**Six-axis palletizing robot arm with clamp gripper**

**Who and why**
- Filling plants stack 20-litre cans by hand, in shifts. They want a robot that they run themselves and keep going with their own fitters.

**The job**
- Pick up one filled can at a time: 275 x 245 mm, 370 mm high without the handle, 22 kg.
- Lay cardboard sheets between the layers.
- Set cans down up to 2.2 m from the robot's axis, from a pallet deck at 150 mm to a stack 2.0 m high.

**Ratings**
- Payload 180 kg, gripper included, centred up to 250 mm in front of the tool face.
- Reach 2,700 mm to the wrist centre.
- Base swing: a full circle.
- Speed: at least 80 deg/s on the three main axes and 140 deg/s on the wrist axes.
- Return to a taught place within 1 mm.

**Limits**
- Whole machine under 2,000 kg.
- Floor space within 1.3 x 1.3 m, anchored to the hall floor.

**Site**
- IP65, 10 to 55 °C.
- Three-phase 400 V, 22 kW; air at 6 bar.
- Drives are housed in a separate cabinet, outside this project.

**Must fit**
- Tool face to ISO 9409-1 with a 160 mm bolt circle and M10 threads, for tools that customers already own.

**Safety and upkeep**
- The arm stays up when power fails, and the can stays held when air or power fails.
- A motor can be changed on site with hand tools and a hoist.
- The axes' zero positions can be found again without a measuring lab.

**Volume and maker**
- 500 a year.
- The maker has machining, turning, grinding, sheet-metal, welding, paint and assembly shops. It buys from iron and light-metal foundries, forges, moulders, and suppliers of drives, hydraulics, pneumatics, cables and electronics.

**Design reasoning**

**How high the shoulder has to be**

The 2,700 mm is easy to split: the shoulder lies 350 mm out from the base axis, the link arm is 1,250 mm and the forearm 1,100 mm. Height is harder. With the tool face 230 mm below the wrist centre and the can's bottom 715 mm below that, the top can of a 2.0 m stack puts the wrist at 1,630 + 945 = 2,575 mm.

From a foot on the floor the shoulder is at 750 mm, and at that height the arm reaches at best 1.83 m from the axis. Longer arms would cure it, but they need 2.60 m instead of 2.35 m, and every joint pays for that. A 900 mm pedestal lifts the shoulder to 1,650 mm; the reach is then 2.47 m at the top layer, with A5 at the 105 degrees that the gripper leaves it, and 2.55 m at the deck, where the link arm can't go below level. The pedestal is welded from square steel tube, with soles inside 1,160 mm square.

**What the shoulder and elbow carry**

I estimate the wrist at 85 kg and the forearm with its motors at 200 kg. With the tool hanging down at full reach, A3 holds (180 + 85) x 9.81 x 1.1 = 2,860 N m, plus about 600 from the forearm: 3,460 of its 3,700 rated. With the tool stretched out too, it needs about 4,300. That exceeds the rating but stays within the 9,300 peak.

A2 in that pose needs about 11,700 N m. Its motor gives 32 N m standing, which through 201:1 and with losses makes 5,400. Something must carry the rest. A coil spring with the required 19 to 33 kN over 272 mm would weigh about 55 kg in wire alone, at 700 MPa. A hydropneumatic cylinder comes to about 45 kg complete with its two gas vessels, so I take that. At 128 bar its rod side, 2,592 mm², pulls 33 kN on a 232 mm lever: 7,700 N m. A2 is left with 4,000.

With A2 lifting at its 13,500 peak, drive and cylinder together tilt the column by 21 kN m. A1 therefore gets a larger reducer than A2, with taper-roller bearings for 26. For swinging, I estimate 3,300 kg m² at full reach with the tool down, the motor's rotor included; A1's 13,500 N m peak reaches 95 deg/s in about 0.4 s.

All six joints have cycloidal reducers. Three arc minutes of play, as in an ordinary planetary box, would be 2.6 mm at the tool.

**Keeping the wrist light**

Wrist motors at the wrist would be the simplest drive. But three weigh 39 kg, and moving them there from behind the elbow adds about 550 N m to A3. They stay behind the elbow, stacked on a milled plate, and drive three shafts, one inside the other. The elbow's input shaft has to cross above these, so the forearm axis lies 55 mm below the elbow.

The inner shaft is sized by whirling. Pinned over 843 mm, 24 mm steel whirls at about 4,100 rpm and runs at 3,400; 20 mm would whirl right there. The outer tube turns A4's hollow reducer. The other two shafts reach A5 and A6 through mitre gears and a toothed belt in each cheek of the wrist fork. This couples the axes, which the controller must correct.

The rated load, 480 mm from the wrist centre, asks 180 x 9.81 x 0.48 = 850 N m of A4 or A5, plus the swing housing's own weight; they give 1,030. A4's bearings see about 1,800 N m of tilt and are rated for 2,900. A6's 800 N m allows the load to sit 0.45 m off its axis.

**Castings and turned pieces**

At 500 a year, sand castings with cores suit the hollow limbs, and milling follows only where other pieces seat. Base, column, link arm and wrist fork are ductile iron, for stiffness in a limited outline. With 11 mm walls, the link arm's middle sees about 28 MPa under A2's peak and the cylinder together.

Forearm, swing housing and wrist covers are A356, to save weight far out. I use it as cast, so stresses must stay low: A3's peak gives about 16 MPa in the forearm's front tube, before local peaks at openings. The reducer screws engage deeply for the same reason. Drive shafts and bearing carriers are turned steel. Motors, reducers, mitre gears, belts, bearings, seals and gas vessels are bought.

**A full circle, and the cables through it**

A fixed stop can't allow a full circle, because stop and dog take up angle themselves. In the base the dog pushes a slider along a groove onto a buffer, which gives ±185 degrees of working range.

Two conduits roll in a ring-shaped room round the base, rise through a slot in the column and follow the link arm to the elbow. One carries the motor cables, the other the resolver cables, air and tool line. The tool hose makes a sprung loop over the forearm for A4 and a bight beside the wrist for A5. It ends in a rotary feed-through, so A6 winds up nothing.

**Holding cans and sheets**

A 63 mm cylinder pulls the moving jaw with 1,750 N; after bush friction I expect 1,150 at the pads. At a friction of 0.4 they hold 920 N against the can's 216. Latching valves and a non-return valve keep the grip when power or air fails.

Four suction cups on swinging arms reach 733 mm below the tool face, past the fixed jaw's edge at 700. The cups' paths cross, so one pair swings at a time.

**Putting it together and repairing it**

Base, A1 reducer and column are joined first, then set on the pedestal's two pins. A2 and the link arm follow. The forearm is built on a bench: wrist from the front, then the three shafts from the rear, belts and motors. The balancer is pinned in and charged, and the harness is laid into open clamps before the covers close.

Each main motor has four flange screws, plus a central screw to its input gear, reached after removing a plug, which on A1 also drains the oil. A1's motor lifts out through the column's top. For zeroing, each axis has a gauge cartridge whose pin meets a notch in the next link.

**Check against the brief**

- Payload and reach: the reach is met, 2,701 mm. With the tool down, 180 kg is within A2's rated torque by estimate; on A3, 3,460 of 3,700 N m is too close to call on estimated masses. Stretched out, continuous holding is missed on A3: 4,300 against 3,700 N m. Before release, A3 needs a reducer rated at least a tenth above the estimated 4,300 N m; this means more weight for A2, whose holding torque must be worked out again.
- Pallet range: met, 2.47 m at the worst height for the 2.2 m asked.
- Can and sheets: sized for the job; grip and pick-up to be tested.
- Swing: met, 370 degrees.
- Speed: met, 90 deg/s at the slowest main axis (least 80) and 160 at the slowest wrist axis (least 140).
- Return within 1 mm: to be tested.
- Mass: about 1,790 kg by estimate, to be weighed. Floor space: met, 1,160 mm square at the soles and 1,185 mm one way over the sockets, within 1,300. Anchoring: the soles have holes for sixteen M20 anchors, which aren't in the model; their pull on the hall's concrete has to be worked out before release.
- IP65 and temperature: to be tested.
- Power: the motors' ratings add up to 24.6 kW, so 22 kW relies on them not all running flat out together. To be tested.
- Tool face: bolt circle and threads met. The rim has the standard's 200 mm, since tools that centre on it would sit loose on 190; A6's zeroing gauge stands on a 5 mm spacer to clear it. The feed-through's two outlets end 1 mm behind the face, so a tool without holes for them seats flat. For this gripper, two screwed-in extensions bring them 32 mm out. The rim is free for only 6 mm behind the face: missed for tools whose collar reaches further back, as it would strike the gauge's holder. Before release, that gauge needs a place that leaves the whole rim free, and how it then passes the fork has to be worked out.
- Power failure: the arm stays up, met as long as the belts are whole. A2's brake holds 60 x 201 = 12,060 N m against 4,600 at most, and A3's as much against 4,300. A4 and A5 hold 18 x 36/26 x 89 = 2,200 against 850 and the swing housing's weight, A6 18 x 89 = 1,600 against 800. The wrist brakes act through belts, so a torn belt releases its axis. The manual therefore has all four belts changed once a year, keeps people from under the tool, and has it set down or propped before work on the arm. Grip without air or power: to be tested.
- Motor change and zeroing: provided for, to be tried by fitters.

Some weak spots stay open. The tool hose bends to about 60 mm where 70 is advised. The base conduits bend to about 69 and 76 where 88 is advised, and rub on their cover; further up they bend tighter still, to about 62 under the shoulder and 56 on the forearm. Hose and conduits need wider curves, or types that their supplier rates for these bends, and the cover needs more room or a smooth lining. The motor harness has no plug halfway, so changing it means rethreading. Beyond about 113 degrees on A5 the gripper can strike the forearm, so the controller stops at 105. The model still has A3's 3,700 N m reducer, and A6's gauge over the rim.

design.py (build123d, millimetres) builds the pieces and their assembly, and ends with product, the parts list, where each made piece names the folder of its shop programs. Its other words: bodies: what moves as one, the first standing still; joins: how the copies of a body hold; joints: a tree, each at 0 in the pose drawn; stops: copies that meet at the end of a range; loops: pins that close a linkage; couples: gears, screws, belts and cables; followers: pushed along until they touch; order: each copy with the way it comes from, and how far; show: about six seconds of the product at work; stands: false if it is held, hung or bolted down; mounted: what a wall, door or bench holds; pushed: stays until it is moved on; yearly: how many are made in a year; spec: the ratings, loads, sizes and flows of such a product; drives: what moves each axis; tools: tool points with their payload; harnesses: wires and cables with their ends, holds and runs, cut to length; tolerances: datums, sizes and fits that matter, by piece. Part 1 of 4:

FILE: design.py
"""Six-axis palletizing robot, 180 kg at 2,700 mm, on its pedestal, with a clamp gripper."""

import math
from bisect import bisect
from collections import namedtuple
from functools import cache
from itertools import accumulate

from build123d import *


# ---- Axes and pose. Each link has X forward, Y to the robot's left and Z up.
pedestal_h = 900
shoulder_x, shoulder_z = 350, 750
link_l = 1250
arm_l, arm_drop = 1100, 55
flange_x = 230
pose = {"A1": -54, "A2": -80, "A3": 77.5, "A4": 0, "A5": 92.5, "A6": 46}
limits = {"A1": (-185, 185), "A2": (-146, 0), "A3": (-119, 155), "A4": (-350, 350), "A5": (-125, 125), "A6": (-350, 350)}
# These are the bare robot's ranges: with this gripper the controller keeps A5 within 105, short of where gripper and forearm meet.

# ---- Fits and threads
draft = 2
play = 0.05  # off the spigot
tight = 0.02  # dowels in their reamed holes
k6 = 0.012  # on shafts under bearings
bond = 0.03  # play for retaining compound
hub_tight, ring_tight = 0.03, 0.09  # drive tubes in their pulleys, centring ring
lead = 0.8  # lead-in chamfers
ramp_rise, ramp_l = 2, 4  # lead-in for a DIN 3760 lip seal that a shaft enters blind
stock = 3  # on cast faces that are machined
pitch = {3: 0.5, 4: 0.7, 5: 0.8, 6: 1, 8: 1.25, 10: 1.5, 12: 1.75, 16: 2, 20: 2.5, 24: 3}
clear = {3: 3.4, 4: 4.5, 5: 5.5, 6: 6.6, 8: 9, 10: 11, 12: 13.5, 16: 17.5, 20: 22, 24: 26}
Key = namedtuple("Key", "w h sunk length")
key_sizes = {20: Key(6, 6, 3.5, 20), 24: Key(8, 7, 4, 22), 30: Key(8, 5, 3.1, 20), 32: Key(10, 8, 5, 45), 40: Key(12, 8, 5, 40)}  # DIN 6885 A by shaft; the hollow 30 has the low form
Clip = namedtuple("Clip", "groove t outer")
clip_sizes = {20: Clip(19, 1.2, 24.2), 30: Clip(28.6, 1.5, 36), 40: Clip(37.5, 1.75, 45)}  # DIN 471 by shaft; the groove is 0.1 wider than the ring
spline_m, spline_l, relief_l = 0.8, 18, 14  # involute splines, and the hob's run-out behind them
oil_plug = 16  # DIN 908 M16x1.5

# ---- Cycloidal reducers and servomotors; Z runs from the input side to the output face
Ring = namedtuple("Ring", "pcd count m")
Reducer = namedtuple("Reducer", "flange_d pilot_d body_d hub_d seat flange_t length case_ring hub_ring input_d")
base_gear = Reducer(440, 380, 360, 310, 55, 50, 195, Ring(410, 32, 12), Ring(270, 24, 16), 50)  # A1, tilted by 21 kN m when A2 lifts at its peak
main_gear = Reducer(395, 335, 315, 270, 55, 50, 195, Ring(365, 24, 12), Ring(230, 20, 16), 50)  # A2
elbow_gear = Reducer(295, 240, 236, 200, 18, 40, 148, Ring(268, 16, 12), Ring(165, 18, 12), 36)  # A3
wrist_gear = Reducer(222, 186, 184, 146, 22, 22, 62, Ring(204, 16, 8), Ring(82, 12, 10), 65)  # A4 and A5
hand_gear = Reducer(190, 150, 148, 110, 22, 22, 62, Ring(170, 12, 8), Ring(80, 12, 10), 40)  # A6
pilot_l, hub_sunk = 18, 4
Motor = namedtuple("Motor", "square length rear_l rear_af pilot_d ring flange_t shaft_d shaft_l rotor_d rotor_l")
main_motor = Motor(190, 280, 95, 156, 180, Ring(215, 4, 12), 16, 32, 58, 100, 130)
wrist_motor = Motor(142, 228, 80, 126, 130, Ring(165, 4, 10), 14, 24, 50, 72, 100)
socket_x, socket_out, socket_back, socket_l = 24, 24, 32, 42

# ---- Pedestal
table_w, table_t, table_hole = 1000, 25, 680
leg_w, leg_wall, leg_at = 100, 10, 440
brace_w, brace_wall, brace_angle, brace_gap = 60, 4, 32, 14
sole_w, sole_t, anchor_at = 280, 20, 100

# ---- Base
foot_r, foot_z, foot_h = 436, 2, 35
foot_bolt_r, foot_bolt_angles, foot_lobe_r = 472, (35, 55), 46
foot_pin_d, foot_pin_l, foot_pin_angle, foot_pin_zone = 20, 50, 45, 0.2  # the zone is the position tolerance of their holes
diamond_land, diamond_flank, diamond_play = 3, 30, 0.03  # the second pin only keeps the base from turning
rim_r, rim_h, ledge_h, rim_in = 424, 105, 130, 400
floor_z, deck_z, deck_t = 32, 230, 36  # the floor bears 49 kN m of tilt at 180 MPa
tower_r, tower_wall = 228, 25
drain_r, drain_d, drain_angles = 297, 22, (12, 132, 252)  # through the floor
track_r, track_w, track_z, track_depth, track_at, track_half = 205, 26, 278, 20, 90, 65  # the groove of A1's trailing stop
slider_half, slider_t, dog_half, dog_t = 12, 60, 26, 25  # the dog pushes the slider onto a buffer at 188 degrees either way
cover_r, cover_top, cover_slope, cover_t, cover_gap = 420, 309, 10, 1.5, 0.2  # the A1 conduits roll along its inside
cover_screw_z, cover_screw_angles = 118, (30, 90, 150)
pad_x, pad_w, pad_h = 456, 420, 170  # for the boxes
box_w, box_h, box_l, box_wall, box_y, box_z, box_port, lid_t = 196, 146, 115, 3, 104, 91, 10, 5
inlet_d, inlet_z, earth_z, power_y = 50, 66, 125, -box_y
board_w, board_h, board_t, board_edge, board_lift, board_at = 160, 76, 1.6, 5, 10, 16
panel_z, panel_pitch = -44, 48  # sockets under the board

# ---- Rotating column: rows are height, X from and to, Y from and to, fullness, fullness at the front left
plate_r, plate_z, plate_top, plate_wall = 385, 313, 398, 13
gear1_z = deck_z + main_gear.length
column_seat = gear1_z - main_gear.seat
column_rows = [(392, -350, 335, -195, 358, 2, 2.1), (430, -415, 338, -165, 335, 2, 2.3), (500, -515, 400, -112, 312, 1.95, 2.7),
               (580, -545, 480, -105, 295, 1.9, 3), (650, -480, 515, -100, 280, 2, 3), (710, -235, 520, -95, 268, 2.2, 3),
               (800, -50, 510, -85, 252, 2.3, 2.6), (900, 60, 460, -70, 200, 2.4, 2.5), (945, 180, 390, -30, 90, 2.4, 2.4)]
column_wall, column_deck = 14, (380, 412)
cheek_r, cheek_y, mouth_r, mouth_y, mouth_slant = 226, -40, 176, 215, 10
gear2_y = cheek_y + main_gear.seat
window_x, window_y, window_r, sill_z, sill_y = (-230, 150), (-122, 150), (90, 140), 474, -184  # over the A1 motor
tail_x, tail_z, tail_r, tail_y = -530, 585, 65, -152
eye_x, eye_z, eye_d, eye_bore, eye_y = -455, 390, 126, 90, (-70, 162)
tail_rows = [(311, -480, 100, -52, 158, 3.2), (336, -522, 100, -66, 172, 3.2), (390, -553, 100, -72, 176, 3.2), (478, -580, 100, -74, 165, 3.2),  # the keel that carries the eye
             (575, -600, 100, -76, 105, 3.2), (628, -585, 100, -70, 78, 3.2), (655, -525, 100, -58, 62, 3.2), (664, -400, 100, -40, 45, 3.2)]
keel_z, tail_room = 315, (452, 528)
slot_r, slot_angles = 246, (214, 258)  # cable slot
stop_r, stop_angles, dog_angle, stop_d, buffer_d = 240, (130.5, -44.5), -30, 70, 40  # 56 kN on a shoulder stop at peak torque
pin_screw_y = -100  # keeps the tail pin
flank_holes, tail_hole, skirt_angle, skirt_z = [(100, 472), (-47, 472)], (-530, 597), 110, 332  # threads for extra equipment
tail_hole_y = 58
rating_w, rating_h, rating_t, rating_at, rating_lean = 84, 66, 0.8, (68, 271, 707), 14

# ---- Link arm: rows are X, half width, Y from and to, fullness
link_mid, link_wall = -265, 11
link_rows = [(-205, 205, -330, -202, 5), (60, 203, -334, -202, 5), (370, 180, -366, -190, 5), (760, 146, -350, -175, 5),
             (1050, 134, -334, -173, 5), (1225, 152, -334, -173, 5), (1404, 154, -334, -173, 5)]
link_y = gear2_y - main_gear.length
hub_r, hub_y, hub_far, hub_deck = 187, -94, -345, 36
elbow_y = -125
head_y = elbow_y + elbow_gear.seat - elbow_gear.length
head_r, head_near, head_far, head_deck = 143, -169, -338, 27
lever_r, lever_angle, lever_y = 240, 100.6, (-318, -192)
link_caps, cap_bore, cap_d = (262, 985), 90, 106
vent_x, vent_z, vent_d = 800, 15, 42
elbow_stops = [(215, 180, 48), (267, 197, 2.5)]  # radius, the buffer's angle on the link arm, its lug's on the forearm
buffer_y, buffer_l, buffer_rib = -158, 26, (-42, 12)

# ---- Forearm: rows are X, Z from and to, half width, fullness
arm_rear, arm_front, arm_wall = -185, 739, 15
arm_rows = [(arm_rear - stock, -296, 184, 96, 6), (-130, -294, 178, 98, 6), (60, -250, 122, 102, 5), (300, -192, 88, 112, 3.2),
            (520, -176, 68, 118, 2.2), (arm_front + stock, -170, 60, 115, 2)]
motor3_y, motor_pitch, motor_plate_t, motor_plate_r = 108, 159.5, 20, 46
plate_screws = [(y, z) for y in (-79, 79) for z in (-215, -105, -5, 105)]
web_x, web_t = -90, 24  # carries the outer shaft
arm_cap_x, plug_x, plug_angle, plug_r, plug_bore, plug_d = 400, 645, 28, 108, 50, 76
arm_cheek = [(-170, -131, 30), (215, -172, 60), (330, -120, 30), (330, -40, 30), (100, 70, 30), (-170, 70, 30)]  # stands proud of the left side

# ---- Wrist, about the point where its axes meet
fork_rear, fork_gap, fork_y, fork_r, fork_tail, fork_tail_r, fork_nose = -325, 100, 116, 120, -228, 88, -152
side_r, side_tail_r, fork_round = 92, 68, 3  # the flanks curve in from the crown to the covers, by this power of Y
gear4_x, hub4_x = arm_front - arm_l - wrist_gear.seat, fork_rear + hub_sunk
nose_x, nose_bore, nose_ring, nose_t, box_floor = -171, 100, Ring(113, 4, 6), 7, -284  # the bevel box opens between the cheeks
gear5_y, gear6_x = 36, 130
cross5_x, cross6_x, cartridge_d, cartridge_ring = -235.7, -219.7, 70, Ring(86, 4, 6)  # a wrist belt at the short end of its tolerance goes on slack
side_flange, side_rim = 11, 16
side_rows = [(0, 0, 0), (9, 2, 4), (18, 7, 12), (28, 15, 24), (37, 26, 39), (43, 39, 55), (46, 56, 76)]  # the cover's dome: height, and how far tail and nose stand in
side_room = [(0, 16, 16), (8, 16.5, 17), (15, 17.5, 19), (25, 21.5, 28), (33, 29.5, 42), (38, 42, 59), (40.5, 56, 76)]  # clears the belt at the idler's full throw
swing_r, swing_belly, swing_end_r, neck_r, swing_y = 111, 129, 104, 96, -94
tool_ring, tool_d, tool_pilot = Ring(160, 12, 10), 200, 100  # ISO 9409-1-160-6-M10, with five more threads on its circle
waist_d, feed_d, tool_t, way_r, way_d, way_sunk, way_angles = 122, 190, 17, 69.5, 12, 1, (-45, 45)  # the feed-through sits on the flange's waist, and its two outlets end in the plate, just behind the face
bevel_m, bevel_teeth, bevel_face, bevel_back = 2.5, 26, 12, 48
belt_pitch, belt_w, belt_t, rim_w, flange_back = 8, 20, 2.4, 22, 24
groove_r, groove_h, groove_tip, groove_flare = 2.65, 3.6, 0.9, 6  # HTD 8M
wheel_teeth, pinion_teeth, pulley_teeth, pulley_y = 36, 26, 24, 127
idler_x, idler_teeth, idler_throw, idler_grip = -83, 22, 6.5, 23  # half a turn takes up 1.5 of a wrist belt
motor_shift, motor_slack = 1.5, 0.7  # the A4 and A5 motors slide 2.2 inward of where their belts are taut, and 0.8 outward
belt4_x, belt5_x = -172, -197
Shaft = namedtuple("Shaft", "d bore teeth start end")
shaft4, shaft5 = Shaft(55, 44, 66, -108, 739), Shaft(37, 26, 43, -127, 721)
shaft6 = Shaft(24, 0, 18, -154, 689)

# ---- Counterbalance: Z runs from the tail pin to the link arm
balancer_y, barrel_d, barrel_bore, barrel_z, rod_d, pin_d = -172, 95, 70, (105, 534), 40, 40
barrel_thread, eye_l, rod_l = 76, 95, 360
manifold_z, manifold_t, vessel_at, vessel_d, vessel_l, vessel_cone = 458, 36, 115, 76, 570, 95

# ---- Zeroing: a probe pushes each cartridge's pin across the joint, into a notch in the next link
gauge_long, gauge_short, gauge_gap, notch_d = 140, 8, 2, 6
holder_reach, holder_pitch, holder_t, spacer_t = 87, 11, 8, 5  # the spacer lifts A6's holder over the tool flange's rim

# ---- Hose clamps
clamp_w, clamp_l, clamp_h, clamp_at, hose_d = 124, 36, 60, 32, 44

# ---- Tool hose: it swings out to the left of the arm and back over it, turns in front of a fender, slides forward through a guide, passes a clamp on the wrist fork,
# and plugs into a rotary feed-through on A6. The turn feeds A4, the bight behind the wrist feeds A5, and A6 winds on nothing.
tool_hose_d, guide_bore, hose_bend = 35, 46, 70
hose_lengths = (1895, 820)  # loop clamp to wrist clamp, and on to the plug
collar_heights, collar_flares, collar_yaw = (104, 84), (22, 24), 6  # front guide, wrist clamp
wrist_post_x, wrist_post_r, wrist_post_lean, wrist_collar_turn = -300, 104, 45, 24
spring_wire, spring_d, spring_turns = 3, 48, 42  # 1,500 long when free: 45 N as drawn, 165 N with the loop drawn in
loop_height, loop_heading = 52, 105  # of the clamp where the loop starts
fender_d, fender_z = 48, (14, 86)
loop_way = [(241, 307, 108), (156, 389, 96), (43, 423, 94), (-70, 391, 110), (-136, 300, 142), (-131, 187, 176), (-66, 90, 201), (32, 23, 211)]
plug_at, plug_turn, hose_plug_l, strap_t = (184, -136, -18), 80, 28, 4  # the feed-through's socket, on the far side of the swing housing

# ---- Gripper: Z is 0 at the tool flange
bridge_w, bridge_l, frame_t, frame_l, frame_z, beam_w = 480, 240, 20, 740, -235, 45
floor_t, floor_window = 4, (350, 40)  # the sheet under the frame: its window's width and corner
block_w, block_rise, block_over, rod_block_h, bush_block_l = 50, 27, 23, 40, 105  # rod and bush blocks: from the seat to the bore, and beyond it
guide_x, guide_z, guide_d = 128, frame_z - floor_t - block_rise, 25
jaw_y, jaw_t, pad_t, jaw_top, jaw_screw_z, jaw_stroke = 126, 10, 4, -304, -324, 70
carriage_w, carriage_l, carriage_t, jaw_bend = 330, 115, 12, 20  # of the cylinder's 1,750 N the bushes leave 1,150 at the pads
mid_beam_t, mid_beam_z, mid_beam_foot = 40, (-175, -295, -345), 150  # top, lower corners, bottom; half the bottom's width
moving_jaw, fixed_jaw = (196, -585), (290, -700)  # width, lower edge
swivel_y, swivel_z, swivel_d, swivel_x = 315, -118, 40, (-340, 285)
blade_t, blade_drop, blade_knee, blade_l, blade_hub = 10, 155, 130, 557, 64
blade_slots, slot_l, slot_w = range(190, 480, 68), 46, 12
can_w, can_l, can_z = 275, 245, (-715, -345)


# ---------------------------------------------------------------- Features

def at_x(x, way=1, y=0, z=0):
    return Plane((x, y, z), (0, 1, 0), (way, 0, 0))


def at_y(y, way=1, x=0, z=0):
    return Plane((x, y, z), (1, 0, 0), (0, way, 0))


def at_z(z, way=1, x=0, y=0):
    return Plane((x, y, z), (1, 0, 0), (0, 0, way))


def polar(r, angle, x=0, y=0):
    return x + r * math.cos(math.radians(angle)), y + r * math.sin(math.radians(angle))


def circle_of(ring, start=0):
    return [polar(ring.pcd / 2, start + 360 * k / ring.count) for k in range(ring.count)]


def staggered(ring):
    return circle_of(ring, 180 / ring.count)


def corners(x, y):
    return [(x, y), (-x, y), (-x, -y), (x, -y)]


def outline(points):
    """A closed sketch through (x, y) or (x, y, corner radius)."""
    flat = [p[:2] for p in points]
    turn = sum(a[0] * b[1] - a[1] * b[0] for a, b in zip(flat, flat[1:] + flat[:1]))
    with BuildSketch() as s:
        Polygon(*(flat if turn > 0 else flat[::-1]), align=None)
        for p in points:
            if len(p) > 2:
                fillet(s.vertices().sort_by_distance((p[0], p[1], 0))[0], p[2])
    return s.sketch


def disc(d, x=0, y=0):
    with BuildSketch() as s, Locations((x, y)):
        Circle(d / 2)
    return s.sketch


def oblong(w, h, r, x=0, y=0):
    with BuildSketch() as s, Locations((x, y)):
        RectangleRounded(w, h, r)
    return s.sketch


def wrap(a, ra, b, rb):
    """The outline of a belt round two circles."""
    along = math.degrees(math.atan2(b[1] - a[1], b[0] - a[0]))
    off = math.degrees(math.acos((ra - rb) / math.dist(a, b)))
    with BuildSketch() as s:
        with BuildLine():
            ThreePointArc(polar(ra, along + off, *a), polar(ra, along + 180, *a), polar(ra, along - off, *a))
            Line(polar(ra, along - off, *a), polar(rb, along - off, *b))
            ThreePointArc(polar(rb, along - off, *b), polar(rb, along, *b), polar(rb, along + off, *b))
            Line(polar(rb, along + off, *b), polar(ra, along + off, *a))
        make_face()
    return s.sketch


def sector(r0, r1, middle, half, corner):
    with BuildSketch() as s:
        with BuildLine():
            for way, r, other in ((1, r1, r0), (-1, r0, r1)):
                arc = CenterArc((0, 0), r, middle - way * half, 2 * way * half)
                Line(arc @ 1, polar(other, middle + way * half))
        make_face()
        fillet(s.vertices(), corner)
    return s.sketch


def turned(profile, plane=Plane.XY, mode=Mode.ADD, arc=360):
    """Revolves (radius, height) about the plane's normal."""
    section = Plane(plane.origin, plane.x_dir, -plane.y_dir) * outline(profile)
    revolve(section, Axis(plane.origin, plane.z_dir), arc, mode=mode)


def pad(sketch, plane, height, taper=0):
    extrude(plane * sketch, height, plane.z_dir, taper=taper)


def pocket(sketch, plane, depth):
    extrude(plane * sketch, depth, -plane.z_dir, mode=Mode.SUBTRACT)


def sunk(plane, spots, profile):
    with BuildPart() as tool:
        turned(profile)
    add([plane.location * Pos(*p) * tool.part for p in spots], mode=Mode.SUBTRACT)


def holes(plane, spots, d, depth, head=None):
    """Plain holes into the plane. head: diameter and height of the counterbore above it."""
    above = [(head[0] / 2, 0), (head[0] / 2, head[1]), (0, head[1])] if head else [(0, 0)]
    sunk(plane, spots, [(0, -depth), (d / 2, -depth), (d / 2, 0), *above])


def reamed(plane, spots, d, depth):
    """Through holes, H7."""
    holes(plane, spots, d, depth)


def threaded(plane, spots, m, depth, fine=None):
    """Through threads."""
    holes(plane, spots, m, depth)


def tapped(plane, spots, m, depth, fine=None):
    """Blind threads, drilled three pitches deeper."""
    p = fine or pitch[m]
    core, end = (m - p) / 2, depth + 3 * p
    sunk(plane, spots, [(0, -end - core * math.tan(math.radians(20))), (core, -end), (core, -depth), (m / 2, -depth), (m / 2, 0), (0, 0)])


def seat(plane, d, depth):
    """A bored seat with its lead-in."""
    sunk(plane, [(0, 0)], [(0, -depth), (d / 2, -depth), (d / 2, -lead), (d / 2 + lead, 0), (0, 0)])


def faced(plane, d, height=2 * stock, spots=((0, 0),)):
    """Cuts away what stands above the plane within a circle."""
    holes(plane.offset(height), spots, d, height)


def drilled(plane, spots, d, depth):
    """Blind holes that end in the drill's point."""
    sunk(plane, spots, [(0, -depth - 0.3 * d), (d / 2, -depth), (d / 2, 1), (0, 1)])


def notched(plane):
    """The cone that a zeroing pin drops into."""
    drilled(plane, [(0, 0)], notch_d, 0.3)


def oil_port(plane, depth):
    """A spot face and a fine thread through the wall."""
    faced(plane, oil_plug + 8)
    threaded(plane, [(0, 0)], oil_plug, depth, 1.5)


def key_of(d):
    return key_sizes[round(d)]


def keyway_reach(d):
    return d / 2 + key_of(d).h - key_of(d).sunk + 0.3


def keyway(d, z0, z1):
    """In a hub, toward +X."""
    half = key_of(d).w / 2
    pocket(outline([(0, -half), (keyway_reach(d), -half), (keyway_reach(d), half), (0, half)]), at_z(z1), z1 - z0)


def key_outline(key):
    return wrap((-(key.length - key.w) / 2, 0), key.w / 2, ((key.length - key.w) / 2, 0), key.w / 2)


def key_plane(d, z):
    return Plane((d / 2 - key_of(d).sunk, 0, z), (0, 0, 1), (1, 0, 0))


def keyseat(d, z):
    """In a shaft along Z, toward +X."""
    pocket(key_outline(key_of(d)), key_plane(d, z).offset(d / 2), d / 2)


def spline_d(teeth, modules):
    """The diameter so many modules above the pitch circle."""
    return spline_m * (teeth + 2 * modules)


TIP, ROOT, RELIEF, HUB_TIP, HUB_ROOT = 1, -1.25, -1.4, -0.9, 1.25


def spline_section(teeth, low, high, gap):
    base, involute = spline_d(teeth, 0) / 2 * math.cos(math.radians(20)), lambda a: math.tan(a) - a
    half = lambda r: math.degrees((math.pi / 2 + gap / spline_m) / teeth + involute(math.radians(20)) - involute(math.acos(min(base / r, 1))))
    flank = [spline_d(teeth, h) / 2 for h in (low, 0, high)]
    return outline([polar(r, 360 * k / teeth + side * half(r)) for k in range(teeth) for side in (-1, 1) for r in flank[::-side]])


def splined_end(teeth, z0):
    pocket(disc(spline_d(teeth, 2)) - spline_section(teeth, ROOT, HUB_ROOT, -play), at_z(z0 + spline_l), spline_l)


def splined_bore(teeth, z0, z1):
    pocket(spline_section(teeth, ROOT, HUB_ROOT, play), at_z(z1), z1 - z0)


def skin(z, *steps):
    """(radius, height) along (diameter, to), starting at that height."""
    return [p for (d, b), a in zip(steps, (z, *(to for d, to in steps))) for p in ((d / 2, a), (d / 2, b))]


def clip_groove(d, z):
    """A shaft's steps up to and through a circlip's groove that starts at z."""
    clip = clip_sizes[round(d)]
    return [(d, z), (clip.groove, z + clip.t + 0.1)]


def stepped(z, outside, inside=None):
    """The profile of a shaft or hub from its steps (diameter, to), chamfered at both ends."""
    def eased(points, way):
        (r0, z0), (r1, z1) = points[0], points[-1]
        return [(r0 + way * lead, z0), (r0, z0 + lead), *points[1:-1], (r1, z1 - lead), (r1 + way * lead, z1)]
    return eased(skin(z, *outside), -1) + (eased(skin(z, *inside), 1)[::-1] if inside else [(0, outside[-1][1]), (0, z)])


def coned(profile, d, z):
    """The profile with a cone that leads a lip seal onto its land of that diameter, which starts at z."""
    k = [r for r, _ in profile].index(d / 2)
    return [*profile[:k - 1], (profile[k - 1][0], z - ramp_l), (d / 2 - ramp_rise, z - ramp_l), (d / 2, z), *profile[k + 1:]]


def section(mid, slope, x, y0, y1, z0, z1, n, corner=None):
    """The outline across X at x: y0 to y1 wide at height mid, z0 to z1 high. n: 2 an ellipse, 6 nearly square; corner: the same toward y1 and z1."""
    y, half, edges = (y0 + y1) / 2, (y1 - y0) / 2, []
    for high in (z1 - mid, z0 - mid):
        lean = min(slope * abs(high), 0.6 * half)
        turns = [k * math.pi / 400 for k in range(401)]
        power = lambda t: 2 / (corner if corner and high > 0 and t < math.pi / 2 else n)
        rise = [abs(math.sin(t)) ** power(t) if 0 < k < 400 else 0 for k, t in enumerate(turns)]
        fine = [Vector(x, y + (half - lean * r) * math.copysign(abs(math.cos(t)) ** power(t), math.cos(t)), mid + high * r) for t, r in zip(turns, rise)]
        run = [0, *accumulate((b - a).length for a, b in zip(fine, fine[1:]))]
        spots = [(bisect(run, s := run[-1] * k / 12) - 1, s) for k in range(1, 12)]
        points = [fine[0], *(fine[i] + (fine[i + 1] - fine[i]) * ((s - run[i]) / (run[i + 1] - run[i])) for i, s in spots), fine[-1]]
        ways = [Vector(0, -lean, way * high).normalized() * (run[-1] / 12) for way in (1, -1)]
        edges.append(Edge.make_spline(points, ways, parameters=list(range(13)), scale=False))
    return Wire(edges)


def even(rows, count):
    """Rows at even steps, on curves that pass through the given ones and never overshoot them."""
    steps = [math.hypot(b[0] - a[0], max(abs(v - u) for u, v in zip(a[1:5], b[1:5]))) for a, b in zip(rows, rows[1:])]
    rates = [[(v - u) / h for u, v in zip(a, b)] for a, b, h in zip(rows, rows[1:], steps)]
    slopes = [rates[0], *([2 * p * q / (p + q) if p * q > 0 else 0 for p, q in zip(a, b)] for a, b in zip(rates, rates[1:])), rates[-1]]
    out = []
    for i in range(count):
        s, k = i * sum(steps) / (count - 1), 0
        while k < len(steps) - 1 and s > steps[k]:
            s, k = s - steps[k], k + 1
        t, h = s / steps[k], steps[k]
        out.append([(1 + 2 * t) * (1 - t) ** 2 * a + t * (1 - t) ** 2 * h * p + t * t * (3 - 2 * t) * b + t * t * (t - 1) * h * q
                    for a, b, p, q in zip(rows[k], rows[k + 1], slopes[k], slopes[k + 1])])
    return out


def flowing(rows, plane, mid=0, count=18):
    """Lofts rows (x, y0, y1, z0, z1, n) along the plane's X, drafted both ways from the parting at mid."""
    add(Solid.make_loft([plane * section(mid, math.tan(math.radians(draft)), *r) for r in even(rows, count)]))


upright = Plane((0, 0, 0), (0, 0, 1), (0, 1, 0))  # rows along Z: across X, parted in Y
lengthwise = at_y(0)  # rows along X: across -Z, parted in Y


# ---------------------------------------------------------------- Castings
# Each has its outer form with stock, its core with the prints, and the machined piece.
# The foundry doesn't heat-treat A356, so it is sized as cast: walls bear under 20 MPa, and the reducers' screws engage 2.25 diameters or more

gauge1 = at_z(track_z + gauge_gap + gauge_long, 1, *polar(track_r, track_at + 180))
gauge2 = at_y(hub_y - 4 + gauge_gap + gauge_long, 1, *polar(stop_r, 90 + dog_angle, shoulder_x, shoulder_z))  # A2 is zeroed at -90
gauge3_r, gauge3_angle, lug_y = 175, elbow_stops[0][2], -122
gauge3 = at_y(lug_y - gauge_gap - gauge_long, -1, *polar(gauge3_r, gauge3_angle - 90, link_l))  # A3 and A5 at 90, the others at 0
gauge4_x, gauge5_r, gauge6_x = fork_rear + 4, 109, flange_x - 13
holder4, holder6 = at_y(-fork_y - 1.5, -1, arm_l + gauge4_x, -arm_drop), at_y(spacer_t - tool_d / 2 - 1.5, -1, gauge6_x)
gauge5 = at_y(holder6.origin.Y - gauge_gap - gauge_short, -1, 0, -gauge5_r)
gauge_screws = [(-holder_reach, 0), (holder_pitch - holder_reach, 0)]
foot_bolts = [polar(foot_bolt_r, 90 * k + a) for k in range(4) for a in foot_bolt_angles]
foot_pins = [polar(foot_bolt_r, foot_pin_angle + a) for a in (0, 180)]
box_screws = corners(box_w / 2 - box_port, box_h / 2 - box_port)
floor_clamp = Rot(0, 0, 100) * Pos(320, 0, floor_z + 2)
floor_screw = Plane(floor_clamp * Pos(0, 0, 10 - floor_z) * Rot(180, 0, 0))
drains = [polar(drain_r, a) for a in drain_angles]
cover_screws = [a + half for half in (-90, 90) for a in cover_screw_angles if a + half != 180]


def track():
    return sector(track_r - track_w / 2, track_r + track_w / 2, track_at, track_half, 12)


def cover_plane(angle):
    """Where a cover screw enters the base's ledge."""
    r = cover_r - (cover_screw_z - rim_h) * math.tan(math.radians(cover_slope))
    return Plane(Rot(0, 0, angle) * Pos(r, 0, cover_screw_z) * Rot(0, 90 - cover_slope, 0))


def foot_lobe(k, inset=0):
    a, b = (90 * k + angle for angle in foot_bolt_angles)
    r = foot_bolt_r + foot_lobe_r + 12 - inset
    return outline([polar(412, (a + b) / 2 + 12), polar(412, (a + b) / 2 - 12), polar(412, a - 15 + inset / 3), (*polar(r, a - 5 + inset / 9), 40), (*polar(r, b + 5 - inset / 9), 40), polar(412, b + 15 - inset / 3)])


@cache
def base_form():
    ledge_r = cover_r - (ledge_h - rim_h) * math.tan(math.radians(cover_slope))
    top = deck_z + hub_sunk + stock
    with BuildPart() as p:
        turned([(0, foot_z), (foot_r, foot_z), (foot_r - 1, foot_h - 2, 4), (rim_r + 2, foot_h - 1, 4), (rim_r, rim_h), (cover_r, rim_h), (ledge_r, ledge_h),
                (rim_in + 3, ledge_h, 3), (rim_in, floor_z, 24), (tower_r + 5, floor_z, 18), (tower_r + 1, top), (0, top)])
        pad(sector(base_gear.body_d / 2 + 3, tower_r, track_at, track_half + 14, 12), at_z(top), track_z - top, 1.2)
        pad(disc(36, *tuple(gauge1.origin)[:2]), at_z(top), track_z - top, draft)
        for k in range(4):
            pad(foot_lobe(k), at_z(foot_z), foot_h + stock - foot_z, draft)
            pad(foot_lobe(k, 9), at_z(foot_z, -1), foot_z + stock, draft)
        pad(oblong(30, pad_w + 12, 6, -pad_x - stock - 3 + 15), at_z(foot_z), pad_h - foot_z, 1.1)
        pad(outline([(-450, -170), (-385, -170), (-412, -70), (-412, 70), (-385, 170), (-450, 170)]), at_z(foot_z), rim_h - 3 - foot_z, 1.1)
        pad(disc(64), Plane(floor_clamp).offset(-10), 10 + stock, draft)
    return p.part


@cache
def base_core():
    with BuildPart() as p:
        r = tower_r + 5 - tower_wall
        turned([(0, -50), (r + 23, -50), (r + 26, foot_z), (r, foot_z + 26, 30), (r - 3, deck_z - deck_t - stock, 45), (60, deck_z - deck_t - stock), (57, deck_z + 50), (0, deck_z + 50)])
    return p.part


def make_base():
    with BuildPart() as p:
        add(base_form())
        add(base_core(), mode=Mode.SUBTRACT)
        faced(at_z(0, -1), 1200)
        holes(at_z(foot_h), foot_bolts, clear[24], foot_h, (48, stock))
        reamed(at_z(foot_h + stock), foot_pins, foot_pin_d + play, foot_h + stock)
        faced(at_z(deck_z + hub_sunk), base_gear.body_d + 2)
        seat(at_z(deck_z + hub_sunk), base_gear.hub_d, hub_sunk)
        holes(at_z(deck_z - deck_t, -1), circle_of(base_gear.hub_ring), clear[16], deck_t, (26, stock))
        pocket(track(), at_z(track_z), track_depth)
        notched(gauge1.offset(-gauge_long - gauge_gap))
        holes(at_z(floor_z), drains, drain_d, floor_z)
        faced(Plane(floor_clamp), 70)
        holes(floor_screw, [(0, 0)], clear[10], floor_z - 10, (18, 10))
        pocket(oblong(pad_w + 40, 220, 5, 0, box_z), at_x(-pad_x), 10)
        for y in (-box_y, box_y):
            tapped(at_x(-pad_x, -1, y, box_z), box_screws, 6, 12)
            holes(at_x(-pad_x, -1, y, inlet_z), [(0, 0)], inlet_d, 85)
            tapped(at_x(-pad_x, -1, y, inlet_z), entry_screws, 5, 10)
        tapped(at_x(-pad_x, -1, power_y, earth_z), [(0, 0)], 6, 12)  # protective earth
        for angle in cover_screws:
            threaded(cover_plane(angle).offset(0.1), [(0, 0)], 6, 19)
    return p.part


under_clamp = Rot(0, 0, 186) * Pos(drain_r, 0, column_seat) * Rot(180, 0, 0)  # a key reaches its screw through a drain
plate_clamp = Pos(70, -282, plate_top + 12) * Rot(0, 0, 90)
slot_bosses = [polar(338, a) for a in (slot_angles[0] - 5, slot_angles[1] + 5)]
column_stops = [polar(stop_r, a, shoulder_x, shoulder_z) for a in stop_angles]
shoulder = at_y(0, 1, shoulder_x, shoulder_z)
pin_screw = at_x(tail_x, -1, pin_screw_y, tail_z)
skirt_hole = Plane(Rot(0, 0, skirt_angle) * at_x(plate_r, 1, 0, skirt_z).location)
rating_plane = Plane(Pos(*rating_at) * Rot(rating_lean - 90, 0, 0))
dog_hole = round((180 - track_at) / 360 * base_gear.case_ring.count)  # of the A1 case's ring; the zeroing cartridge passes through it
base_screws = [p for k, p in enumerate(circle_of(base_gear.case_ring)) if k != dog_hole]
dog_screws = base_screws[dog_hole - 2:dog_hole + 2]


@cache
def column_form():
    with BuildPart() as cheek:
        turned([(0, cheek_y - stock), (cheek_r - 2, cheek_y - stock, 6), (cheek_r, 1), (cheek_r - 3, 110, 700), (cheek_r - 28, 270), (0, 270)], shoulder)
        split(bisect_by=Plane((shoulder_x, mouth_y, 0), z_dir=(*polar(1, 90 - mouth_slant), 0)), keep=Keep.BOTTOM)
        fillet(cheek.faces().sort_by(Axis.Y)[-1].edges(), 9)
    with BuildPart() as rating_pad:
        pad(oblong(rating_w + 10, rating_h + 8, 6), at_y(rating_at[1] - 30, 1, rating_at[0], rating_at[2]), 45, draft)
        split(bisect_by=rating_plane, keep=Keep.BOTTOM)
    with BuildPart() as keel:
        flowing(tail_rows, upright, count=16)
        for way in (1, -1):
            split(bisect_by=at_z(keel_z).rotated((way * draft, 0, 0)))
    with BuildPart() as p:
        flowing(column_rows, upright, count=22)
        add(keel.part)
        turned([(0, cheek_y - 1), (208, cheek_y - 1), (214, -200), (0, -200)], shoulder, Mode.SUBTRACT)
        add([cheek.part, rating_pad.part])
        pad(outline([(-270, plate_top), (230, plate_top), (150, sill_z, 50), (-210, sill_z, 50)]), at_y(-60, -1), -60 - sill_y, draft)
        pad(oblong(40, 44, 10, gauge1.origin.X, gauge1.origin.Z - 14), at_y(0, -1), 16 - gauge1.origin.Y, 1.2)
        pad(disc(32, gauge2.origin.X, -gauge2.origin.Z), at_y(0), gauge2.origin.Y, draft)
        pad(disc(32, gauge2.origin.X, gauge2.origin.Z), at_y(0, -1), -cheek_y, draft)
        turned([(0, plate_z - stock), (plate_r, plate_z - stock), (plate_r, plate_z + 28, 30), (plate_r - 20, plate_top, 16), (0, plate_top + 19)])
        turned([(0, tail_y - stock), (tail_r - 6, tail_y - stock, 8), (tail_r - 2, 1), (0, 1)], at_y(0, 1, tail_x, tail_z))
        turned([(0, eye_y[0]), (eye_d / 2, eye_y[0], 8), (eye_d / 2 + 8, 0), (eye_d / 2 + 4, eye_y[1], 14), (0, eye_y[1])], at_y(0, 1, eye_x, eye_z))
        pad(wrap((tail_x + 4, tail_z), tail_r - 10, (-290, tail_z - 15), 105), at_y(-1, -1), 108, 7)
        turned([(0, 0), (8, 0), (13, 40), (0, 40)], at_y(tail_hole_y, 1, *tail_hole), Mode.SUBTRACT)
        for x, z in column_stops:
            turned([(0, cheek_y - stock - 1), (stop_d / 2 + 1, cheek_y - stock - 1), (stop_d / 2 + 3, -1), (20, 70, 15), (0, 70)], at_y(0, 1, x, z))
        for (x, y), w in ((tuple(plate_clamp.position)[:2], 76), *((b, 56) for b in slot_bosses)):
            pad(oblong(w, 44, 10, x, plate_top), at_y(0, -1), (40 if w > 60 else 16) - y, 1.2)
    return p.part


@cache
def column_room():
    """The core under the plate, inside the shell and over the A1 motor."""
    w, rows = column_wall, []
    for k, row in enumerate(column_rows[:-1]):
        a, b = column_rows[max(k - 1, 0)], column_rows[k + 1]
        rows.append((row[0], *(row[i] + (1 if i % 2 else -1) * w * math.hypot(1, (b[i] - a[i]) / (b[0] - a[0])) for i in range(1, 5)), row[5]))
    with BuildPart() as p:
        flowing(rows, upright)
        split(bisect_by=at_z(column_deck[1]))
        pad(outline([(-548, -34, 20), (-330, -34), (-330, 125), (-470, 100, 60), (-548, 55, 40)]), at_z(tail_room[0]), tail_room[1] - tail_room[0])
        turned([(0, -250), (228, -250), (224, -5), (mouth_r + 14, 25), (mouth_r + 18, 340), (0, 340)], shoulder, Mode.SUBTRACT)
        pad(wrap((tail_x + 4, tail_z), tail_r - 20, (-290, tail_z - 15), 90), at_y(16, -1), 90, 5)
        r = plate_r - plate_wall
        turned([(0, 240), (r, 240), (r, plate_z + 26), (r - 17, plate_top - plate_wall, 8), (244, column_deck[0], 8), (234, column_seat - stock),
                (162, column_seat - stock), (162, gear1_z + 5), (0, gear1_z + 5)])
        turned([(0, stock), (30, stock), (33, -30), (0, -30)], Plane(under_clamp), Mode.SUBTRACT)
        add(column_window())
        pad(oblong(130, 130, 45, 110, 725), at_x(90), 130)  # to the A2 motor
        add(column_slot())
    return p.part


def column_window():
    with BuildPart() as p:
        pad(outline([(window_x[i], window_y[k], window_r[k]) for i, k in ((0, 0), (1, 0), (1, 1), (0, 1))]), at_z(gear1_z), 620)
    return p.part


def column_slot():
    with BuildPart() as p:
        turned([(slot_r, 300), (plate_r + 30, 300), (plate_r + 30, plate_top + 30), (slot_r, plate_top + 30)], Plane.XY.rotated((0, 0, slot_angles[0])), arc=slot_angles[1] - slot_angles[0])
    return p.part


def column_recess():
    with BuildPart() as p:
        pad(disc(pin_d - 6), at_y(-60, -1, tail_x, tail_z), 140)
        pad(disc(eye_bore), at_y(eye_y[1] + 40, -1, eye_x, eye_z), eye_y[1] - eye_y[0] + 80, 1.2)
        turned([(0, -100), (160, -100), (163, -18), (175, -10), (mouth_r - 1, 30), (mouth_r + 1, 380), (0, 380)], shoulder)
    return p.part


def make_column():
    with BuildPart() as p:
        add(column_form())
        add(column_recess(), mode=Mode.SUBTRACT)
        add(column_room(), mode=Mode.SUBTRACT)
        faced(at_z(plate_z, -1), 2 * plate_r + 10)
        for plane, gear, d in ((at_z(column_seat, -1), base_gear, 478), (at_y(cheek_y, -1, shoulder_x, shoulder_z), main_gear, 404)):
            faced(plane, d)
            seat(plane, gear.pilot_d + play, pilot_l + 2)
            tapped(plane, base_screws if gear is base_gear else circle_of(gear.case_ring), 12, 21)
        faced(at_y(cheek_y, -1), stop_d + 8, 40, spots=column_stops)
        tapped(at_y(cheek_y, -1), column_stops, 24, 41)
        faced(at_y(tail_y, -1, tail_x, tail_z), 130)
        seat(at_y(tail_y, -1, tail_x, tail_z), pin_d, 70)
        threaded(pin_screw.offset(tail_r - 3), [(0, 0)], 12, tail_r - pin_d / 2)
        faced(Plane(under_clamp), 70)
        tapped(Plane(under_clamp), [(0, 0)], 10, 17)
        faced(Plane(plate_clamp), 136, 14)
        threaded(Plane(plate_clamp), [(0, 0)], 10, 30)
        faced(at_z(plate_top + 12), 76, 14, slot_bosses)
        threaded(at_z(plate_top + 12), slot_bosses, 8, 30)
        faced(gauge1, 50, 14)
        threaded(gauge1, [(0, 0)], 12, gauge1.origin.Z - column_seat)
        tapped(gauge2, [(0, 0)], 12, 16)
        holes(gauge2.offset(-20), [(0, 0)], 12 - pitch[12], gauge2.origin.Y - cheek_y - 20)
        holes(at_z(column_deck[0], -1), [polar(262, -a) for a in (60, 150)], 12, column_deck[1] - column_deck[0])  # drains
        threaded(at_y(325), [(x, -z) for x, z in flank_holes], 10, 56)
        tapped(at_y(tail_hole_y, 1, *tail_hole), [(0, 0)], 8, 12)
        threaded(skirt_hole, [(0, 0)], 8, plate_wall + 1)
    return p.part


lever = polar(lever_r, lever_angle)
link_clamps = [Pos(400, -370, 20) * Rot(90, 0, 90), Pos(800, -354, 50) * Rot(90, 0, 104)]
link_cap_planes = [at_y(-366, -1, link_caps[0]), at_y(-342, -1, link_caps[1])]
vent_plane = at_y(-177, 1, vent_x, vent_z)
link_buffers = [at_y(buffer_y, 1, *polar(r, angle, link_l)) for r, angle, lug in elbow_stops]
lever_screw = at_z(lever[1], 1, lever[0], link_mid)


@cache
def link_form():
    def boss(plane, r):
        turned([(0, stock), (r, stock), (r + 4, -40), (0, -40)], plane)

    with BuildPart() as p:
        (x0, w0, *low), *middle, (x1, w1, *top) = link_rows
        rows = [(0, w0, *low), *middle, (link_l, w1, *top)]
        nose = [(f, math.sqrt(1 - f * f), 1 - 1.3 * (1 - f) ** 4) for f in (0.12, 0.2, 0.3, 0.45, 0.6, 0.75, 0.87, 0.95)]
        round_end = lambda x, way, w, far, near, n: [(x + way * w * c, w * f, link_mid + (far - link_mid) * g, link_mid + (near - link_mid) * g, n) for f, c, g in nose]
        rows = round_end(0, -1, w0, *low) + rows + round_end(link_l, 1, w1, *top)[::-1]
        flowing([(x, -w, w, far, near, n) for x, w, far, near, n in rows], lengthwise, link_mid, 40)
        turned([(0, hub_y + stock), (hub_r, hub_y + stock), (hub_r + 4, link_mid), (hub_r - 18, hub_far, 10), (0, hub_far)], at_y(0))
        turned([(0, head_near + stock), (head_r, head_near + stock), (head_r + 3, link_mid), (head_r - 18, head_far, 8), (0, head_far)], at_y(0, 1, link_l))
        for way, height in ((1, lever_y[1] - 9 - link_mid), (-1, link_mid - lever_y[0] + stock)):
            pad(wrap((0, -way * 60), 125, (lever[0], -way * lever[1]), 52), at_y(link_mid, way), height, 4)
        boss(at_y(lever_y[1], 1, *lever), 27)
        dog = [(*polar(r, -dog_angle + a), 6) for r, a in ((175, -9), (258, -4.8), (258, 4.8), (175, 9))]
        pad(outline(dog), at_y(link_mid), hub_y - 4 - link_mid, 1.2)
        for way, height in ((1, head_near - link_mid), (-1, stock + link_mid - gauge3.origin.Y)):
            pad(wrap(polar(head_r - 20, way * (90 - gauge3_angle), link_l), 26, (gauge3.origin.X, -way * gauge3.origin.Z), 17), at_y(link_mid, way), height, draft)
        for plane in link_cap_planes:
            boss(plane, cap_d / 2 + 3)
        for place in link_clamps:
            boss(Plane(place), 30)
        boss(link_buffers[0], buffer_d / 2 + 2)
        pad(wrap((0, 0), buffer_d / 2 + 11, (buffer_rib[0], -buffer_rib[1]), buffer_d / 2 + 5), link_buffers[1].offset(-24), 24 + stock, 12)
    return p.part


@cache
def link_room():
    w = link_wall
    with BuildPart() as p:
        rows = [(x, -half + w, half - w, far + w, near - w, n) for x, half, far, near, n in link_rows]
        flowing([r for r in even(rows, 60) if 50 < r[0] < 1170], lengthwise, link_mid, 12)
        pocket(disc(2 * hub_r - 4), at_y(0), 400)
        pocket(disc(2 * head_r - 4, link_l), at_y(0), 400)
        for plane in (*map(Plane, link_clamps), *link_buffers):
            turned([(0, 0), (21, 0), (18, -32, 6), (0, -32)], plane, Mode.SUBTRACT)
        add(link_prints())
    return p.part


def link_prints():
    with BuildPart() as p:
        for x in link_caps:
            pad(disc(cap_bore + 1), at_y(link_mid, -1, x), 170, draft)
        pad(disc(vent_d + 1), at_y(link_mid, 1, vent_x, vent_z), 140, draft)
    return p.part


def link_pockets():
    """Round the reducers on the near side and over their screws on the far side."""
    with BuildPart() as p:
        for x, gear, y, deck, near, far in ((0, main_gear, link_y, hub_deck, hub_y, hub_far), (link_l, elbow_gear, head_y, head_deck, head_near, head_far)):
            r, ring = gear.body_d / 2 + 6, gear.hub_ring.pcd / 2
            turned([(0, near + 40), (r + 4, near + 40), (r, y + hub_sunk, 3), (ring - 32, y + hub_sunk), (ring - 32, y - 12), (ring - 52, y - 12), (ring - 52, y - deck - stock),
                    (r - 11, y - deck - stock, 6), (r - 7, far - 40), (0, far - 40)], at_y(0, 1, x))
        pad(disc(pin_d - 6), at_y(lever_y[0] - 40, 1, *lever), 210)
        pad(wrap(polar(198, lever_angle - 17), 12, polar(198, lever_angle + 15), 12), at_y(-224, -1), 160)
    return p.part


def make_link_arm():
    with BuildPart() as p:
        add(link_form())
        add(link_pockets(), mode=Mode.SUBTRACT)
        add(link_room(), mode=Mode.SUBTRACT)
        for x, gear, y, deck, near, r in ((0, main_gear, link_y, hub_deck, hub_y, hub_r), (link_l, elbow_gear, head_y, head_deck, head_near, head_r)):
            faced(at_y(near, 1, x), 2 * r + 4)
            seat(at_y(y + hub_sunk, 1, x), gear.hub_d, hub_sunk)
            holes(at_y(y - deck, -1, x), circle_of(gear.hub_ring), clear[gear.hub_ring.m], deck, (1.5 * gear.hub_ring.m + 2, stock))
        faced(at_y(lever_y[1], 1, *lever), 60)
        faced(at_y(lever_y[0], -1, *lever), 60)
        seat(at_y(lever_y[0], -1, *lever), pin_d, lever_y[1] - lever_y[0])
        for plane in link_cap_planes:
            faced(plane, cap_d + 10)
            seat(plane, cap_bore, 30)
        for place in link_clamps:
            faced(Plane(place), 66)
            tapped(Plane(place), [(0, 0)], 10, 17)
        faced(vent_plane, vent_d + 10)
        seat(vent_plane, vent_d, 14)
        for plane, d in zip(link_buffers, (60, 140)):
            faced(plane, d)
            threaded(plane, [(0, 0)], 20, 32)
        threaded(lever_screw.offset(53), [(0, 0)], 12, 36)
        notched(at_y(hub_y - 4, 1, *polar(stop_r, dog_angle)))
        faced(gauge3, 26)
        tapped(gauge3, [(0, 0)], 12, 16)
        holes(at_y(head_near, 1, gauge3.origin.X, gauge3.origin.Z), [(0, 0)], 12 - pitch[12], head_near - gauge3.origin.Y - 20)
    return p.part


arm_clamps = [Pos(305, -62, 98), Pos(95, 70, 127) * Rot(0, 0, 82)]
arm_posts = [Pos(203, -38, 110), Pos(-128, 22, 184), Pos(335, 88, 76)]
loop_clamp = arm_posts[2] * Rot(0, 0, loop_heading)
arm_cap = at_y(119, 1, arm_cap_x, -arm_drop)
arm_plug = Plane(Pos(plug_x, 0, -arm_drop) * Rot(-90 - plug_angle, 0, 0) * Pos(0, 0, plug_r))

@cache
def arm_form():
    with BuildPart() as p:
        flowing([(x, -z1, -z0, -w, w, n) for x, z0, z1, w, n in arm_rows], lengthwise)
        turned([(0, -elbow_y + stock), (150, -elbow_y + stock), (151.5, 88, 12), (112, 30), (0, 30)], at_y(0, -1))
        pad(outline([(x, -z, r) for x, z, r in arm_cheek]), at_y(motor3_y - 18), 16, 45)
        pad(oblong(208, 208, 24), at_y(0), motor3_y + stock, draft)
        pad(oblong(34, 26, 6, gauge_screws[1][0] - 6), holder4.offset(-12), 12 + stock, draft)
        turned([(0, stock), (cap_d / 2 + 2, stock), (cap_d / 2 + 14, -30), (0, -30)], arm_cap)
        for r, buffer, angle in elbow_stops:
            pad(wrap(polar(135, angle), 52, polar(r, angle), 30), at_y(lug_y + 46, -1), 46, draft)
            pad(disc(buffer_d + 12, *polar(r, angle)), at_y(-110, -1), -115 - buffer_y, draft)
        for place, w, reach in ((arm_clamps[0], 80, 24), (arm_clamps[1], 56, 30), *((post, 50, 22) for post in arm_posts)):
            x, y, z = place.position
            for way in (1, -1):
                pad(oblong(w, 70, 8, x, -way * (z - 30)), at_y(0, way), abs(y) + reach if y * way > 0 else 12, 1.2)
    return p.part


@cache
def arm_room():
    w = arm_wall
    rows = [(arm_rear - 60, -268, 157, 68, 8), (-155, -268, 154, 68, 8), (-95, -272, 150, 80, 5), *((x, z0 + w, z1 - w, half - w, n) for x, z0, z1, half, n in arm_rows[2:5]),
            (620, -152, 42, 97, 2), (690, -140, 30, 85, 2), (arm_front + 60, -139, 29, 84, 2)]
    with BuildPart() as p:
        flowing([(x, -z1, -z0, -half, half, n) for x, z0, z1, half, n in rows], lengthwise, count=26)
        pocket(oblong(web_t + stock, 118, 5, web_x + (web_t - stock) / 2, -arm_drop), at_y(-120, -1), 240)
        pocket(oblong(200, 200, 30), at_y(110), 39)
        pocket(disc(296), at_y(elbow_y + 48), 40)
        pad(disc(82), at_x(web_x - 10, 1, 0, -arm_drop), web_t + 20)
        add(arm_prints())
    return p.part


def arm_prints():
    with BuildPart() as p:
        turned([(0, 60), (60, 60), (62, 90), (87, 98), (88.5, 165), (0, 165)], at_y(0))
        turned([(0, 60), (60, 60), (62, 100), (116, 103), (118, 180), (0, 180)], at_y(0, -1))
        pad(disc(cap_bore - 3), arm_cap.offset(-60), 110, draft)
    return p.part


def make_forearm():
    rear, front, side = at_x(arm_rear, -1), at_x(arm_front, 1, 0, -arm_drop), at_y(elbow_y, -1)
    with BuildPart() as p:
        add(arm_form())
        add(arm_room(), mode=Mode.SUBTRACT)
        faced(rear, 700)
        tapped(rear, [(y, -z) for y, z in plate_screws], 8, 22)
        faced(at_x(web_x, -1, 0, -arm_drop), 102)
        seat(at_x(web_x, -1, 0, -arm_drop), 90 + bond, 13)  # bearing 6913
        faced(front, 250)
        seat(front, wrist_gear.pilot_d, wrist_gear.seat + 2)
        tapped(front, staggered(wrist_gear.case_ring), 8, 25)
        faced(holder4, 48, spots=gauge_screws[:1])
        tapped(holder4, gauge_screws, 5, 10)
        faced(side, 304)
        seat(side, elbow_gear.pilot_d + play, pilot_l + 2)
        tapped(side, circle_of(elbow_gear.case_ring), 12, 36)
        faced(at_y(motor3_y), 280)
        seat(at_y(motor3_y), main_motor.pilot_d, 8)
        tapped(at_y(motor3_y), circle_of(main_motor.ring, 45), 12, 22)
        faced(arm_cap, cap_d + 10)
        seat(arm_cap, cap_bore, 34)
        faced(arm_plug, plug_d + 2, 12)
        seat(arm_plug, plug_bore, 24)
        for place in arm_clamps:
            faced(Plane(place), 136, 12)
            tapped(Plane(place), [(0, 0)], 10, 17)
        for place in arm_posts:
            faced(Plane(place), 36, 8)
            tapped(Plane(place), [(0, 0)], 12, 18)
        notched(at_y(lug_y, -1, *polar(gauge3_r, gauge3_angle)))
    return p.part


def side_outline(tail, nose):
    return wrap((cross5_x, 0), side_tail_r - tail, (0, 0), side_r - nose)


def fork_outline(y):
    """The fork's section at that distance from its middle."""
    f = (abs(y) / (fork_y + stock)) ** fork_round
    blend = lambda crown, side: crown + (side - crown) * f
    return wrap((blend(fork_tail, cross5_x), 0), blend(fork_tail_r, side_tail_r), (0, 0), blend(fork_r, side_r))


side_screws = [*(polar(side_r - side_rim / 2, a) for a in (-84, -28, 28, 84)), *(polar(side_tail_r - side_rim / 2, a, cross5_x) for a in (96, 152, 208, 264)),
               *((x, way * (side_r - side_rim / 2 + 0.4 - x * (side_r - side_tail_r) / cross5_x)) for x in (-54, -117, -180) for way in (1, -1))]
wedge_angle, wedge_gap = 55, 106  # the swing housing comes to lie along these faces
fork_stops = [Plane(Rot(0, -way * (90 - wedge_angle), 0) * Pos(-wedge_gap, 0, way * 167) * Rot(0, 90, 0)) for way in (1, -1)]
fork_plugs = [at_z(way * (fork_tail_r - 2), way, fork_tail) for way in (1, -1)]
swing_plug = at_x(3 - swing_belly, -1)
input_flange_d, input_flange_t = 104, 6
wrist_post = Plane(Rot(wrist_post_lean, 0, 0) * Pos(wrist_post_x, 0, wrist_post_r))


@cache
def fork_form():
    with BuildPart() as post_boss:
        pad(oblong(34, 60, 10, wrist_post_x, 58), at_y(0, -1), 95, 1.2)
        split(bisect_by=wrist_post, keep=Keep.BOTTOM)
    with BuildPart() as p:
        loft([at_y(y) * fork_outline(y) for y in (k * (fork_y + stock) / 4 for k in range(-4, 5))])
        turned([(0, fork_rear - stock), (95, fork_rear - stock), (95, fork_rear + 14, 60), (78, fork_tail + 20), (0, fork_tail + 20)], at_x(0))
        pad(oblong(34, 20, 5, fork_rear - stock + 17), at_y(0, -1), fork_y + stock, 1.2)
        add(post_boss.part)
        pad(wrap((0, 8 - side_r), 20, (0, -gauge5_r), 10), at_y(-fork_gap + 12, -1), fork_y + stock - fork_gap + 12, 1.2)
    return p.part


def fork_throat():
    """The core between the cheeks."""
    sin, cos = math.sin(math.radians(wedge_angle)), math.cos(math.radians(wedge_angle))
    nose_z, far_x = (-fork_nose * sin - wedge_gap) / cos, -(wedge_gap + 140 * cos) / sin
    with BuildPart() as p:
        pad(outline([(fork_nose, nose_z, 10), (far_x, 140), (150, 140), (150, -140), (far_x, -140), (fork_nose, -nose_z, 10)]), at_y(-fork_gap), 2 * fork_gap)
        fillet([e for e in p.edges() if abs(abs(e.center().Y) - fork_gap) < 0.1 and e.center().X < -140], 8)
        pocket(disc(108), at_y(fork_gap), 4)
    return p.part


def fork_room():
    """The core of the bevel box."""
    with BuildPart() as p:
        pad(disc(124, fork_tail) & oblong(90, 150, 5, box_floor + stock + 47), at_y(-92), 184)
        fillet(p.edges().filter_by(Axis.Y, reverse=True), 6)
        pad(disc(cartridge_d + 4, cross6_x), at_y(-30, -1), 62)
        pad(disc(cartridge_d - 4), at_y(60, 1, cross5_x), 100, 1.2)
        pad(disc(cartridge_d - 4), at_y(-60, -1, cross6_x), 100, 1.2)
        turned([(0, fork_rear - 40), *skin(fork_rear - 40, (48, box_floor + stock), (nose_bore + 6, nose_x - 20), (nose_bore - 6, fork_nose)), (0, fork_nose)], at_x(0))
    return p.part


def make_wrist_fork():
    rear, nose, floor = at_x(fork_rear, -1), at_x(nose_x), at_x(box_floor)
    with BuildPart() as p:
        add(fork_form())
        add([fork_throat(), fork_room()], mode=Mode.SUBTRACT)
        faced(rear, 250)
        seat(rear, wrist_gear.hub_d, hub_sunk)
        faced(nose, 128, fork_nose - nose_x + 1)
        seat(nose, nose_bore, 20)
        tapped(nose, staggered(nose_ring), 6, 11)
        holes(floor, staggered(wrist_gear.hub_ring), clear[10], box_floor - hub4_x, (17, stock))
        seat(floor.offset(stock), 55 + bond, box_floor + stock - bearing5_x)  # bearing 3006
        for way in (1, -1):
            faced(at_y(way * fork_y, way, -100), 470)
            tapped(at_y(way * fork_y, way), side_screws, 6, 11)
            threaded(at_y(way * fork_y, way), [idler_at()], 8, fork_y - fork_gap)
        for way, x in ((1, cross5_x), (-1, cross6_x)):
            seat(at_y(way * fork_y, way, x), cartridge_d, 30)
            tapped(at_y(way * fork_y, way, x), circle_of(cartridge_ring), 6, 12)
        seat(at_y(-fork_y, -1), cartridge_d, 30)
        threaded(at_y(-fork_y, -1), circle_of(cartridge_ring), 6, fork_y - fork_gap)
        faced(at_y(gear5_y + wrist_gear.length, -1), 110)
        faced(at_y(fork_y - input_flange_t), input_flange_d + 1, input_flange_t + stock)
        seat(at_y(fork_y - input_flange_t), wrist_gear.input_d, 16)
        holes(at_y(fork_y - input_flange_t), staggered(wrist_gear.hub_ring), clear[10], 16)
        for plane in fork_stops:
            tapped(plane, [(0, 0)], 8, 14)
        for plane in fork_plugs:
            oil_port(plane, 27)
        notched(at_y(-fork_y, -1, gauge4_x))
        tapped(wrist_post, [(0, 0)], 12, 19)
        holes(gauge5, [(0, 0)], 8 - pitch[8], gauge_short, (14, fork_y + gauge5.origin.Y))
        threaded(gauge5, [(0, 0)], 8, gauge_short)
    return p.part


@cache
def side_form():
    with BuildPart() as p:
        loft([at_z(z) * side_outline(tail, nose) for z, tail, nose in side_rows])
        loft([at_z(-stock) * side_outline(-0.3, -0.3), side_outline(0, 0)])
    with BuildPart() as room:
        loft([at_z(z) * side_outline(tail, nose) for z, tail, nose in side_room])
        loft([at_z(-stock) * side_outline(side_rim - 0.3, side_rim - 0.3), side_outline(side_rim, side_rim)])
    return p.part, room.part


def make_wrist_cover():
    form, room = side_form()
    with BuildPart() as p:
        add(form)
        add(room, mode=Mode.SUBTRACT)
        faced(at_z(0, -1, -100), 460)
        holes(at_z(side_flange), side_screws, clear[6], side_flange, (13, 20))
    return p.part


@cache
def swing_form():
    seat5, seat6 = gear5_y + wrist_gear.seat + stock, gear6_x + hand_gear.seat + stock
    with BuildPart() as p:
        turned([(0, 0), (84, 0), (neck_r - 3, 95, 200), (neck_r, seat6), (0, seat6)], at_x(0))
        pad(oblong(52, 24, 5, seat6 - 26), at_y(-80, -1), stock - holder6.origin.Y - 80, draft)
        turned([(0, seat5), (swing_r + 1.5, seat5), (swing_r + 3, 120), (0, 120)], at_y(0), Mode.SUBTRACT)
        turned([(0, swing_y - stock), (swing_end_r, swing_y - stock, 4), (swing_belly - 2, -60, 100), (swing_belly, 0), (swing_belly - 1, 24, 100), (swing_r, seat5), (0, seat5)], at_y(0))
    return p.part


def swing_room():
    with BuildPart() as p:
        turned([(0, -140), (51, -140), (51, -60), (76, -60), (80, -76, 6), (96, -76, 6), (110, -52, 30), (110, 4, 20), (90, 24, 10), (90, 105), (0, 105)], at_y(0))
        pocket(disc(120), at_x(fork_y), 27)
        turned([(0, 0), *skin(0, (cartridge_d - 6, gear6_x + 1), (hand_gear.pilot_d - 6, 200)), (0, 200)], at_x(0))
    return p.part


def make_swing_housing():
    with BuildPart() as p:
        add(swing_form())
        add(swing_room(), mode=Mode.SUBTRACT)
        for plane, gear, depth in ((at_y(gear5_y + wrist_gear.seat), wrist_gear, 20), (at_x(gear6_x + hand_gear.seat), hand_gear, 25)):  # A5's threads end short of the cartridge's seat
            faced(plane, 2 * swing_r + 7, 40)
            seat(plane, gear.pilot_d, gear.seat + 2)
            tapped(plane, staggered(gear.case_ring), 8, depth)
        faced(at_x(fork_y), 103, gear6_x + 1 - fork_y)
        seat(at_x(fork_y), cartridge_d, 36)
        tapped(at_x(fork_y), staggered(cartridge_ring), 6, 12)
        holes(at_x(gear6_x - 2), [(0, -62), (0, 62)], 10, 70)  # oil ways
        oil_port(swing_plug, 28)
        faced(at_y(swing_y, -1), 2 * swing_end_r)
        seat(at_y(swing_y, -1), 110 + bond, 28)  # bearing 6014 and its seal
        faced(holder6, 72, spots=gauge_screws[:1])
        tapped(holder6, gauge_screws, 5, 10)
        notched(at_y(holder6.origin.Y, -1, gauge5_r))
    return p.part


# ---------------------------------------------------------------- Pedestal

table_z = pedestal_h - table_t
rail_l, leg_l = 2 * leg_at - leg_w, table_z - sole_t


def box_tube(w, wall):
    return oblong(w, w, 2 * wall) - oblong(w - 2 * wall, w - 2 * wall, wall)


def make_table():
    # The top stays as rolled; the shims that level the robot's feet on it aren't drawn
    with BuildPart() as p:
        pad(oblong(table_w, table_w, 20) - disc(table_hole), Plane.XY, table_t)
        threaded(at_z(table_t), foot_bolts, 24, table_t)
        reamed(at_z(table_t), foot_pins, foot_pin_d - tight, table_t)
    return p.part
